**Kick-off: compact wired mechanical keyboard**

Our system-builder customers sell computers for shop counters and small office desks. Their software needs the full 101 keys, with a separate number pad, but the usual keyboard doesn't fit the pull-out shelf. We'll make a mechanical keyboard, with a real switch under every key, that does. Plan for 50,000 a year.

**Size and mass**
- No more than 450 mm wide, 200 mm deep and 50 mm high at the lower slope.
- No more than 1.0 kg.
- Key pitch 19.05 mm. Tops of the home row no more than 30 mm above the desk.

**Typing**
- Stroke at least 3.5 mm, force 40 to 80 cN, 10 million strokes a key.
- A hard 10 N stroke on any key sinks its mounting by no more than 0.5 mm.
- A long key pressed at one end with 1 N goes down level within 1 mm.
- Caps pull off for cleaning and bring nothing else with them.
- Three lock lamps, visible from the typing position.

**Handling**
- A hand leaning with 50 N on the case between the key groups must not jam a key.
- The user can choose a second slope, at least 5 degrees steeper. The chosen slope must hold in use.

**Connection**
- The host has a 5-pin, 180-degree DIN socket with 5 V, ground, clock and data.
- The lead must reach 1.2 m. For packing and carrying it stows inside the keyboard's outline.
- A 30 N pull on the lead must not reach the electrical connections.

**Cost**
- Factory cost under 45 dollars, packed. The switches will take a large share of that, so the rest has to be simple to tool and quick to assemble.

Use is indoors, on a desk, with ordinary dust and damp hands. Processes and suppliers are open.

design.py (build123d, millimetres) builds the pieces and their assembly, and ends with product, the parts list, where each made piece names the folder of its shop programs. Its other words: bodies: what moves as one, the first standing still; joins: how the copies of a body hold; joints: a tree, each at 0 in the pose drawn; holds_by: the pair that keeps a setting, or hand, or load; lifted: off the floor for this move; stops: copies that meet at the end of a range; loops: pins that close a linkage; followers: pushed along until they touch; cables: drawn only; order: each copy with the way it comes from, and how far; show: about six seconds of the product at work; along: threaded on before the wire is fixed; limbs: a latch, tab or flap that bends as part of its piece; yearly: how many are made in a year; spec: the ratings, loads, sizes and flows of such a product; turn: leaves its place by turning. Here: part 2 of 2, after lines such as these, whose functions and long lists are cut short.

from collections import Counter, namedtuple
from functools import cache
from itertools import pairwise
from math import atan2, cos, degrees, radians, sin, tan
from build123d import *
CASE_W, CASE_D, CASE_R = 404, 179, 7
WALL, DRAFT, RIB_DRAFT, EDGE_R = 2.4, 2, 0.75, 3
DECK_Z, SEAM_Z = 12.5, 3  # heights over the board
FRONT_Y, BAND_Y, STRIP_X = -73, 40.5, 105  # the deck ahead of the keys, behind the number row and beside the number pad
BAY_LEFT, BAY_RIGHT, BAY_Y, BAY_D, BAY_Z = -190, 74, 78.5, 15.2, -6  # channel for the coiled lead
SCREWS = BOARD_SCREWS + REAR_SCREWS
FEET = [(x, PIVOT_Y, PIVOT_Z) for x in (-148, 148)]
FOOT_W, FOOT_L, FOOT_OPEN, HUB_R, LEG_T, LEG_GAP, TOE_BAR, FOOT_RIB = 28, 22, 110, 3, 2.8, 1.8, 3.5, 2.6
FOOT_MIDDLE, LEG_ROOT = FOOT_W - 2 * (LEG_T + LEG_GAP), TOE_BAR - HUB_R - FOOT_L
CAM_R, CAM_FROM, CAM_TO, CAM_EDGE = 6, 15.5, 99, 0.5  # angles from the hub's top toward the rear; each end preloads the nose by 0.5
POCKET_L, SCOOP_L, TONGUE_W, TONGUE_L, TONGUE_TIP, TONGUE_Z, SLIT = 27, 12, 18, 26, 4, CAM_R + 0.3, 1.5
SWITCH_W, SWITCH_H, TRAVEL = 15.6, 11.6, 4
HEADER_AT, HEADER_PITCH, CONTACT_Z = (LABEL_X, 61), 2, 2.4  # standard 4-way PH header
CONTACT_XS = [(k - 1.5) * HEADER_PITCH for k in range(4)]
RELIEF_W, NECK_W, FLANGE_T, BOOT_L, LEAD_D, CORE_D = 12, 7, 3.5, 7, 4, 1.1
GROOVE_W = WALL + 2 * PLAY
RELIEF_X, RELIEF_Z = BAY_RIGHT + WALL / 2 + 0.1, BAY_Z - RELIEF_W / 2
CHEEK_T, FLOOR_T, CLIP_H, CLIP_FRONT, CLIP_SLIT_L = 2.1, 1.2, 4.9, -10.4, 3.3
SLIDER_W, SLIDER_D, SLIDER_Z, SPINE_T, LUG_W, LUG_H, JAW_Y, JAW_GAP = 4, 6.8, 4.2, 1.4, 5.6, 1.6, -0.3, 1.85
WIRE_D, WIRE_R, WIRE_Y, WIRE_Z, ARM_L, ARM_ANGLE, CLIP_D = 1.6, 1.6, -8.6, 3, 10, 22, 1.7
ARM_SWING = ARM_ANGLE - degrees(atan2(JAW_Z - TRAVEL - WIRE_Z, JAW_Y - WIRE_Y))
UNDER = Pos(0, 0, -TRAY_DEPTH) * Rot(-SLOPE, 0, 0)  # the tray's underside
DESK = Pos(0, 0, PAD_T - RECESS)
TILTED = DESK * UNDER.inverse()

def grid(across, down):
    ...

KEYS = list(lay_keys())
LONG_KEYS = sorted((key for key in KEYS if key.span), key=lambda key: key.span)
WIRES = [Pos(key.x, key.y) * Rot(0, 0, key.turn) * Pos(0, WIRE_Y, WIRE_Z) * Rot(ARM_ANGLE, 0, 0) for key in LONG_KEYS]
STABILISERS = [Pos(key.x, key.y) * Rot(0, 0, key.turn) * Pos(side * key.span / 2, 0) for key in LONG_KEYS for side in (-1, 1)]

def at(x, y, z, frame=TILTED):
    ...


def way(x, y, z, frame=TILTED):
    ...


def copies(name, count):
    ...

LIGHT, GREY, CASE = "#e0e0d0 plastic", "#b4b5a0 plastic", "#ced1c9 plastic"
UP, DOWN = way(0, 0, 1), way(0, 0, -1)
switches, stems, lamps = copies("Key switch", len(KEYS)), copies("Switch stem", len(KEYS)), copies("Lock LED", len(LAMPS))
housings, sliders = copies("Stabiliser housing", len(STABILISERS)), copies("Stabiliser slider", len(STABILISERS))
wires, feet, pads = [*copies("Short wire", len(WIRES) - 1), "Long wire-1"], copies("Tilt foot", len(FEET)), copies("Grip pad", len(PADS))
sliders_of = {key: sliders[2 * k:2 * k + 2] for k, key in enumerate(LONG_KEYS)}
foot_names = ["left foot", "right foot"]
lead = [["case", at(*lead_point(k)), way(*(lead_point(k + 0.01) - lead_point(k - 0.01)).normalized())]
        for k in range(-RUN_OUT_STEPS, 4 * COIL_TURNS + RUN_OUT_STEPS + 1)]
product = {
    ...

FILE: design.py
    "joints": [
        *[{"name": f"key {key.name}", "type": "slide", "on": "case", "moves": f"key {key.name}", "at": at(key.x, key.y, SWITCH_H),
           "axis": DOWN, "range": [0, TRAVEL]} for key in KEYS],
        *[{"name": f"{key.name} wire", "type": "hinge", "on": "case", "moves": f"{key.name} wire", "at": at(0, 0, 0, TILTED * place),
           "axis": way(-1, 0, 0, TILTED * place), "range": [0, ARM_SWING]} for key, place in zip(LONG_KEYS, WIRES)],
        *[{"name": name, "type": "hinge", "on": "case", "moves": name, "at": at(*pivot, DESK), "axis": [1, 0, 0], "range": [0, FOOT_OPEN],
           "lifted": True, "holds_by": [foot, "Tray-1"]} for name, foot, pivot in zip(foot_names, feet, FEET)]],
    "loops": [{"between": [f"{key.name} wire", f"key {key.name}"], "type": "slot", "axis": way(1, 0, 0, TILTED * place), "along": way(0, 1, 0, TILTED * place),
               "at": at(key.span / 2, (JAW_Y - WIRE_Y) / cos(radians(ARM_ANGLE)), 0, TILTED * place)} for key, place in zip(LONG_KEYS, WIRES)],
    "stops": [{"joint": name, "at": angle, "between": [part, "Tray-1"]}
              for name, foot in zip(foot_names, feet) for angle, part in ((0, foot), (FOOT_OPEN, f"{name} left leg"))],
    "limbs": [
        *[{"name": f"{name} detent", "of": "Tray-1", "at": at(x, y - TONGUE_L, z + TONGUE_Z + WALL / 2, DESK), "axis": [1, 0, 0], "range": [0, 5],
           "box": [at(x - TONGUE_W / 2 - 0.5, y - TONGUE_L + 0.6, z, UNDER), at(x + TONGUE_W / 2 + 0.5, y + TONGUE_TIP, z + 2 * CAM_R, UNDER)]}
          for name, (x, y, z) in zip(foot_names, FEET)],
        *[{"name": f"{name} {hand} leg", "of": foot, "at": at(x + side * (FOOT_W - LEG_T) / 2, y + LEG_ROOT, z, DESK), "axis": [0, 0, side], "range": [0, 4],
           "box": [[side * FOOT_W / 2 - LEG_T - 0.5, LEG_ROOT + 1, -CAM_R], [side * FOOT_W / 2 + LEG_T + 0.5, CAM_R, CAM_R]]}
          for name, foot, (x, y, z) in zip(foot_names, feet, FEET) for hand, side in (("left", -1), ("right", 1))]],
    "followers": [{"joint": f"{name} detent", "between": [f"{name} detent", foot], "toward": -1} for name, foot in zip(foot_names, feet)],
    "cables": [
        *[{"d": CORE_D, "finish": f"{colour} plastic", "through": [  # clock, data, ground, 5 V
            ["case", at(HEADER_AT[0] + x, HEADER_AT[1] + 2.5, CONTACT_Z), way(0, 1, 0)],
            ["case", at(HEADER_AT[0] + x, HEADER_AT[1] + 9, CONTACT_Z), way(0, 1, 0)],
            ["case", at(HEADER_AT[0] + x - 2, BAY_Y - 0.6 * x, BAY_Z), DOWN],
            ["case", at(RELIEF_X + GROOVE_W / 2 + FLANGE_T, BAY_Y - 0.6 * x, RELIEF_Z), [-1, 0, 0]]]}
          for x, colour in zip(CONTACT_XS, ("white", "green", "black", "red"))],
        {"d": LEAD_D, "finish": CASE, "through": lead}],
    "order": [
        *[{"group": f"{key.name} stabiliser", "steps": [
            {"put": housings[2 * k:2 * k + 2]},
            {"put": sliders_of[key], "from": DOWN, "travel": 20},
            {"put": [wires[k]], "from": way(0, -1, 0, TILTED * WIRES[k]), "travel": 15}]} for k, key in enumerate(LONG_KEYS)],
        {"group": "loaded board", "steps": [
            {"put": ["Board-1"]},
            *[{"put": [f"@{key.name} stabiliser"], "from": UP, "travel": 20,  # hooks first, then swung down until the prongs catch
               "turn": {"at": at(0, CLIP_FRONT, 0, TILTED * place), "axis": way(1, 0, 0, TILTED * place), "angle": 25}}
              for key, place in zip(LONG_KEYS, STABILISERS[::2])],
            {"put": [*switches, *stems], "from": UP, "travel": 25},
            {"put": [*lamps, "Header-1"], "from": UP, "travel": 25}]},
        {"put": ["Tray-1"]},
        {"put": feet, "from": DOWN, "travel": 15},  # with the legs squeezed, so that the pivots enter their cradles endwise
        {"put": [*pads, "Rating label-1"], "from": [0, 0, -1], "travel": 10},
        {"put": ["Strain relief-1"], "from": UP, "travel": 30},  # the lead's end is first passed up through the bay's window
        {"put": ["@loaded board"], "from": UP, "travel": 30},
        {"put": ["Header plug-1"], "path": [way(0, 6, 0), way(0, 0, 25)]},
        {"put": ["Top case-1"], "from": UP, "travel": 30},
        {"put": copies("Case screw", len(SCREWS)), "from": DOWN, "travel": 35},
        {"put": ["DIN plug-1"], "from": DOWN, "travel": 20},
        {"put": ["Indicator label-1", *[key.copy for key in KEYS]], "from": UP, "travel": 15}],
    "show": [
        {"move": {"left foot": FOOT_OPEN, "right foot": FOOT_OPEN}, "seconds": 0.8},
        {"move": {"left foot": 0, "right foot": 0}, "seconds": 0.8},
        {"move": {"key CapsLock": TRAVEL}, "seconds": 0.3}, {"light": True, "seconds": 0.3},
        *[{"move": {f"key {last}": 0, f"key {name}": TRAVEL}, "seconds": 0.4}
          for last, name in pairwise(["CapsLock", "T", "Y", "P", "E", "Space", "Pad5", "Backspace", "Enter"])],
        {"move": {"key Enter": 0}, "seconds": 0.4}],
    "spec": {"size": [CASE_W, CASE_D, None], "grams": 890, "volts": 5, "watts": 0.1,
             "loads": [{"on": "Space bar-1", "newtons": 10, "way": DOWN}, {"on": "Strain relief-1", "newtons": 30, "way": [-1, 0, 0]},
                       *[{"on": "Top case-1", "newtons": 50, "way": DOWN, "at": at(x, y, DECK_Z)} for x, y in ((0, BAND_Y), (STRIP_X, 0), grid(14.125, 5.6))]]},
}
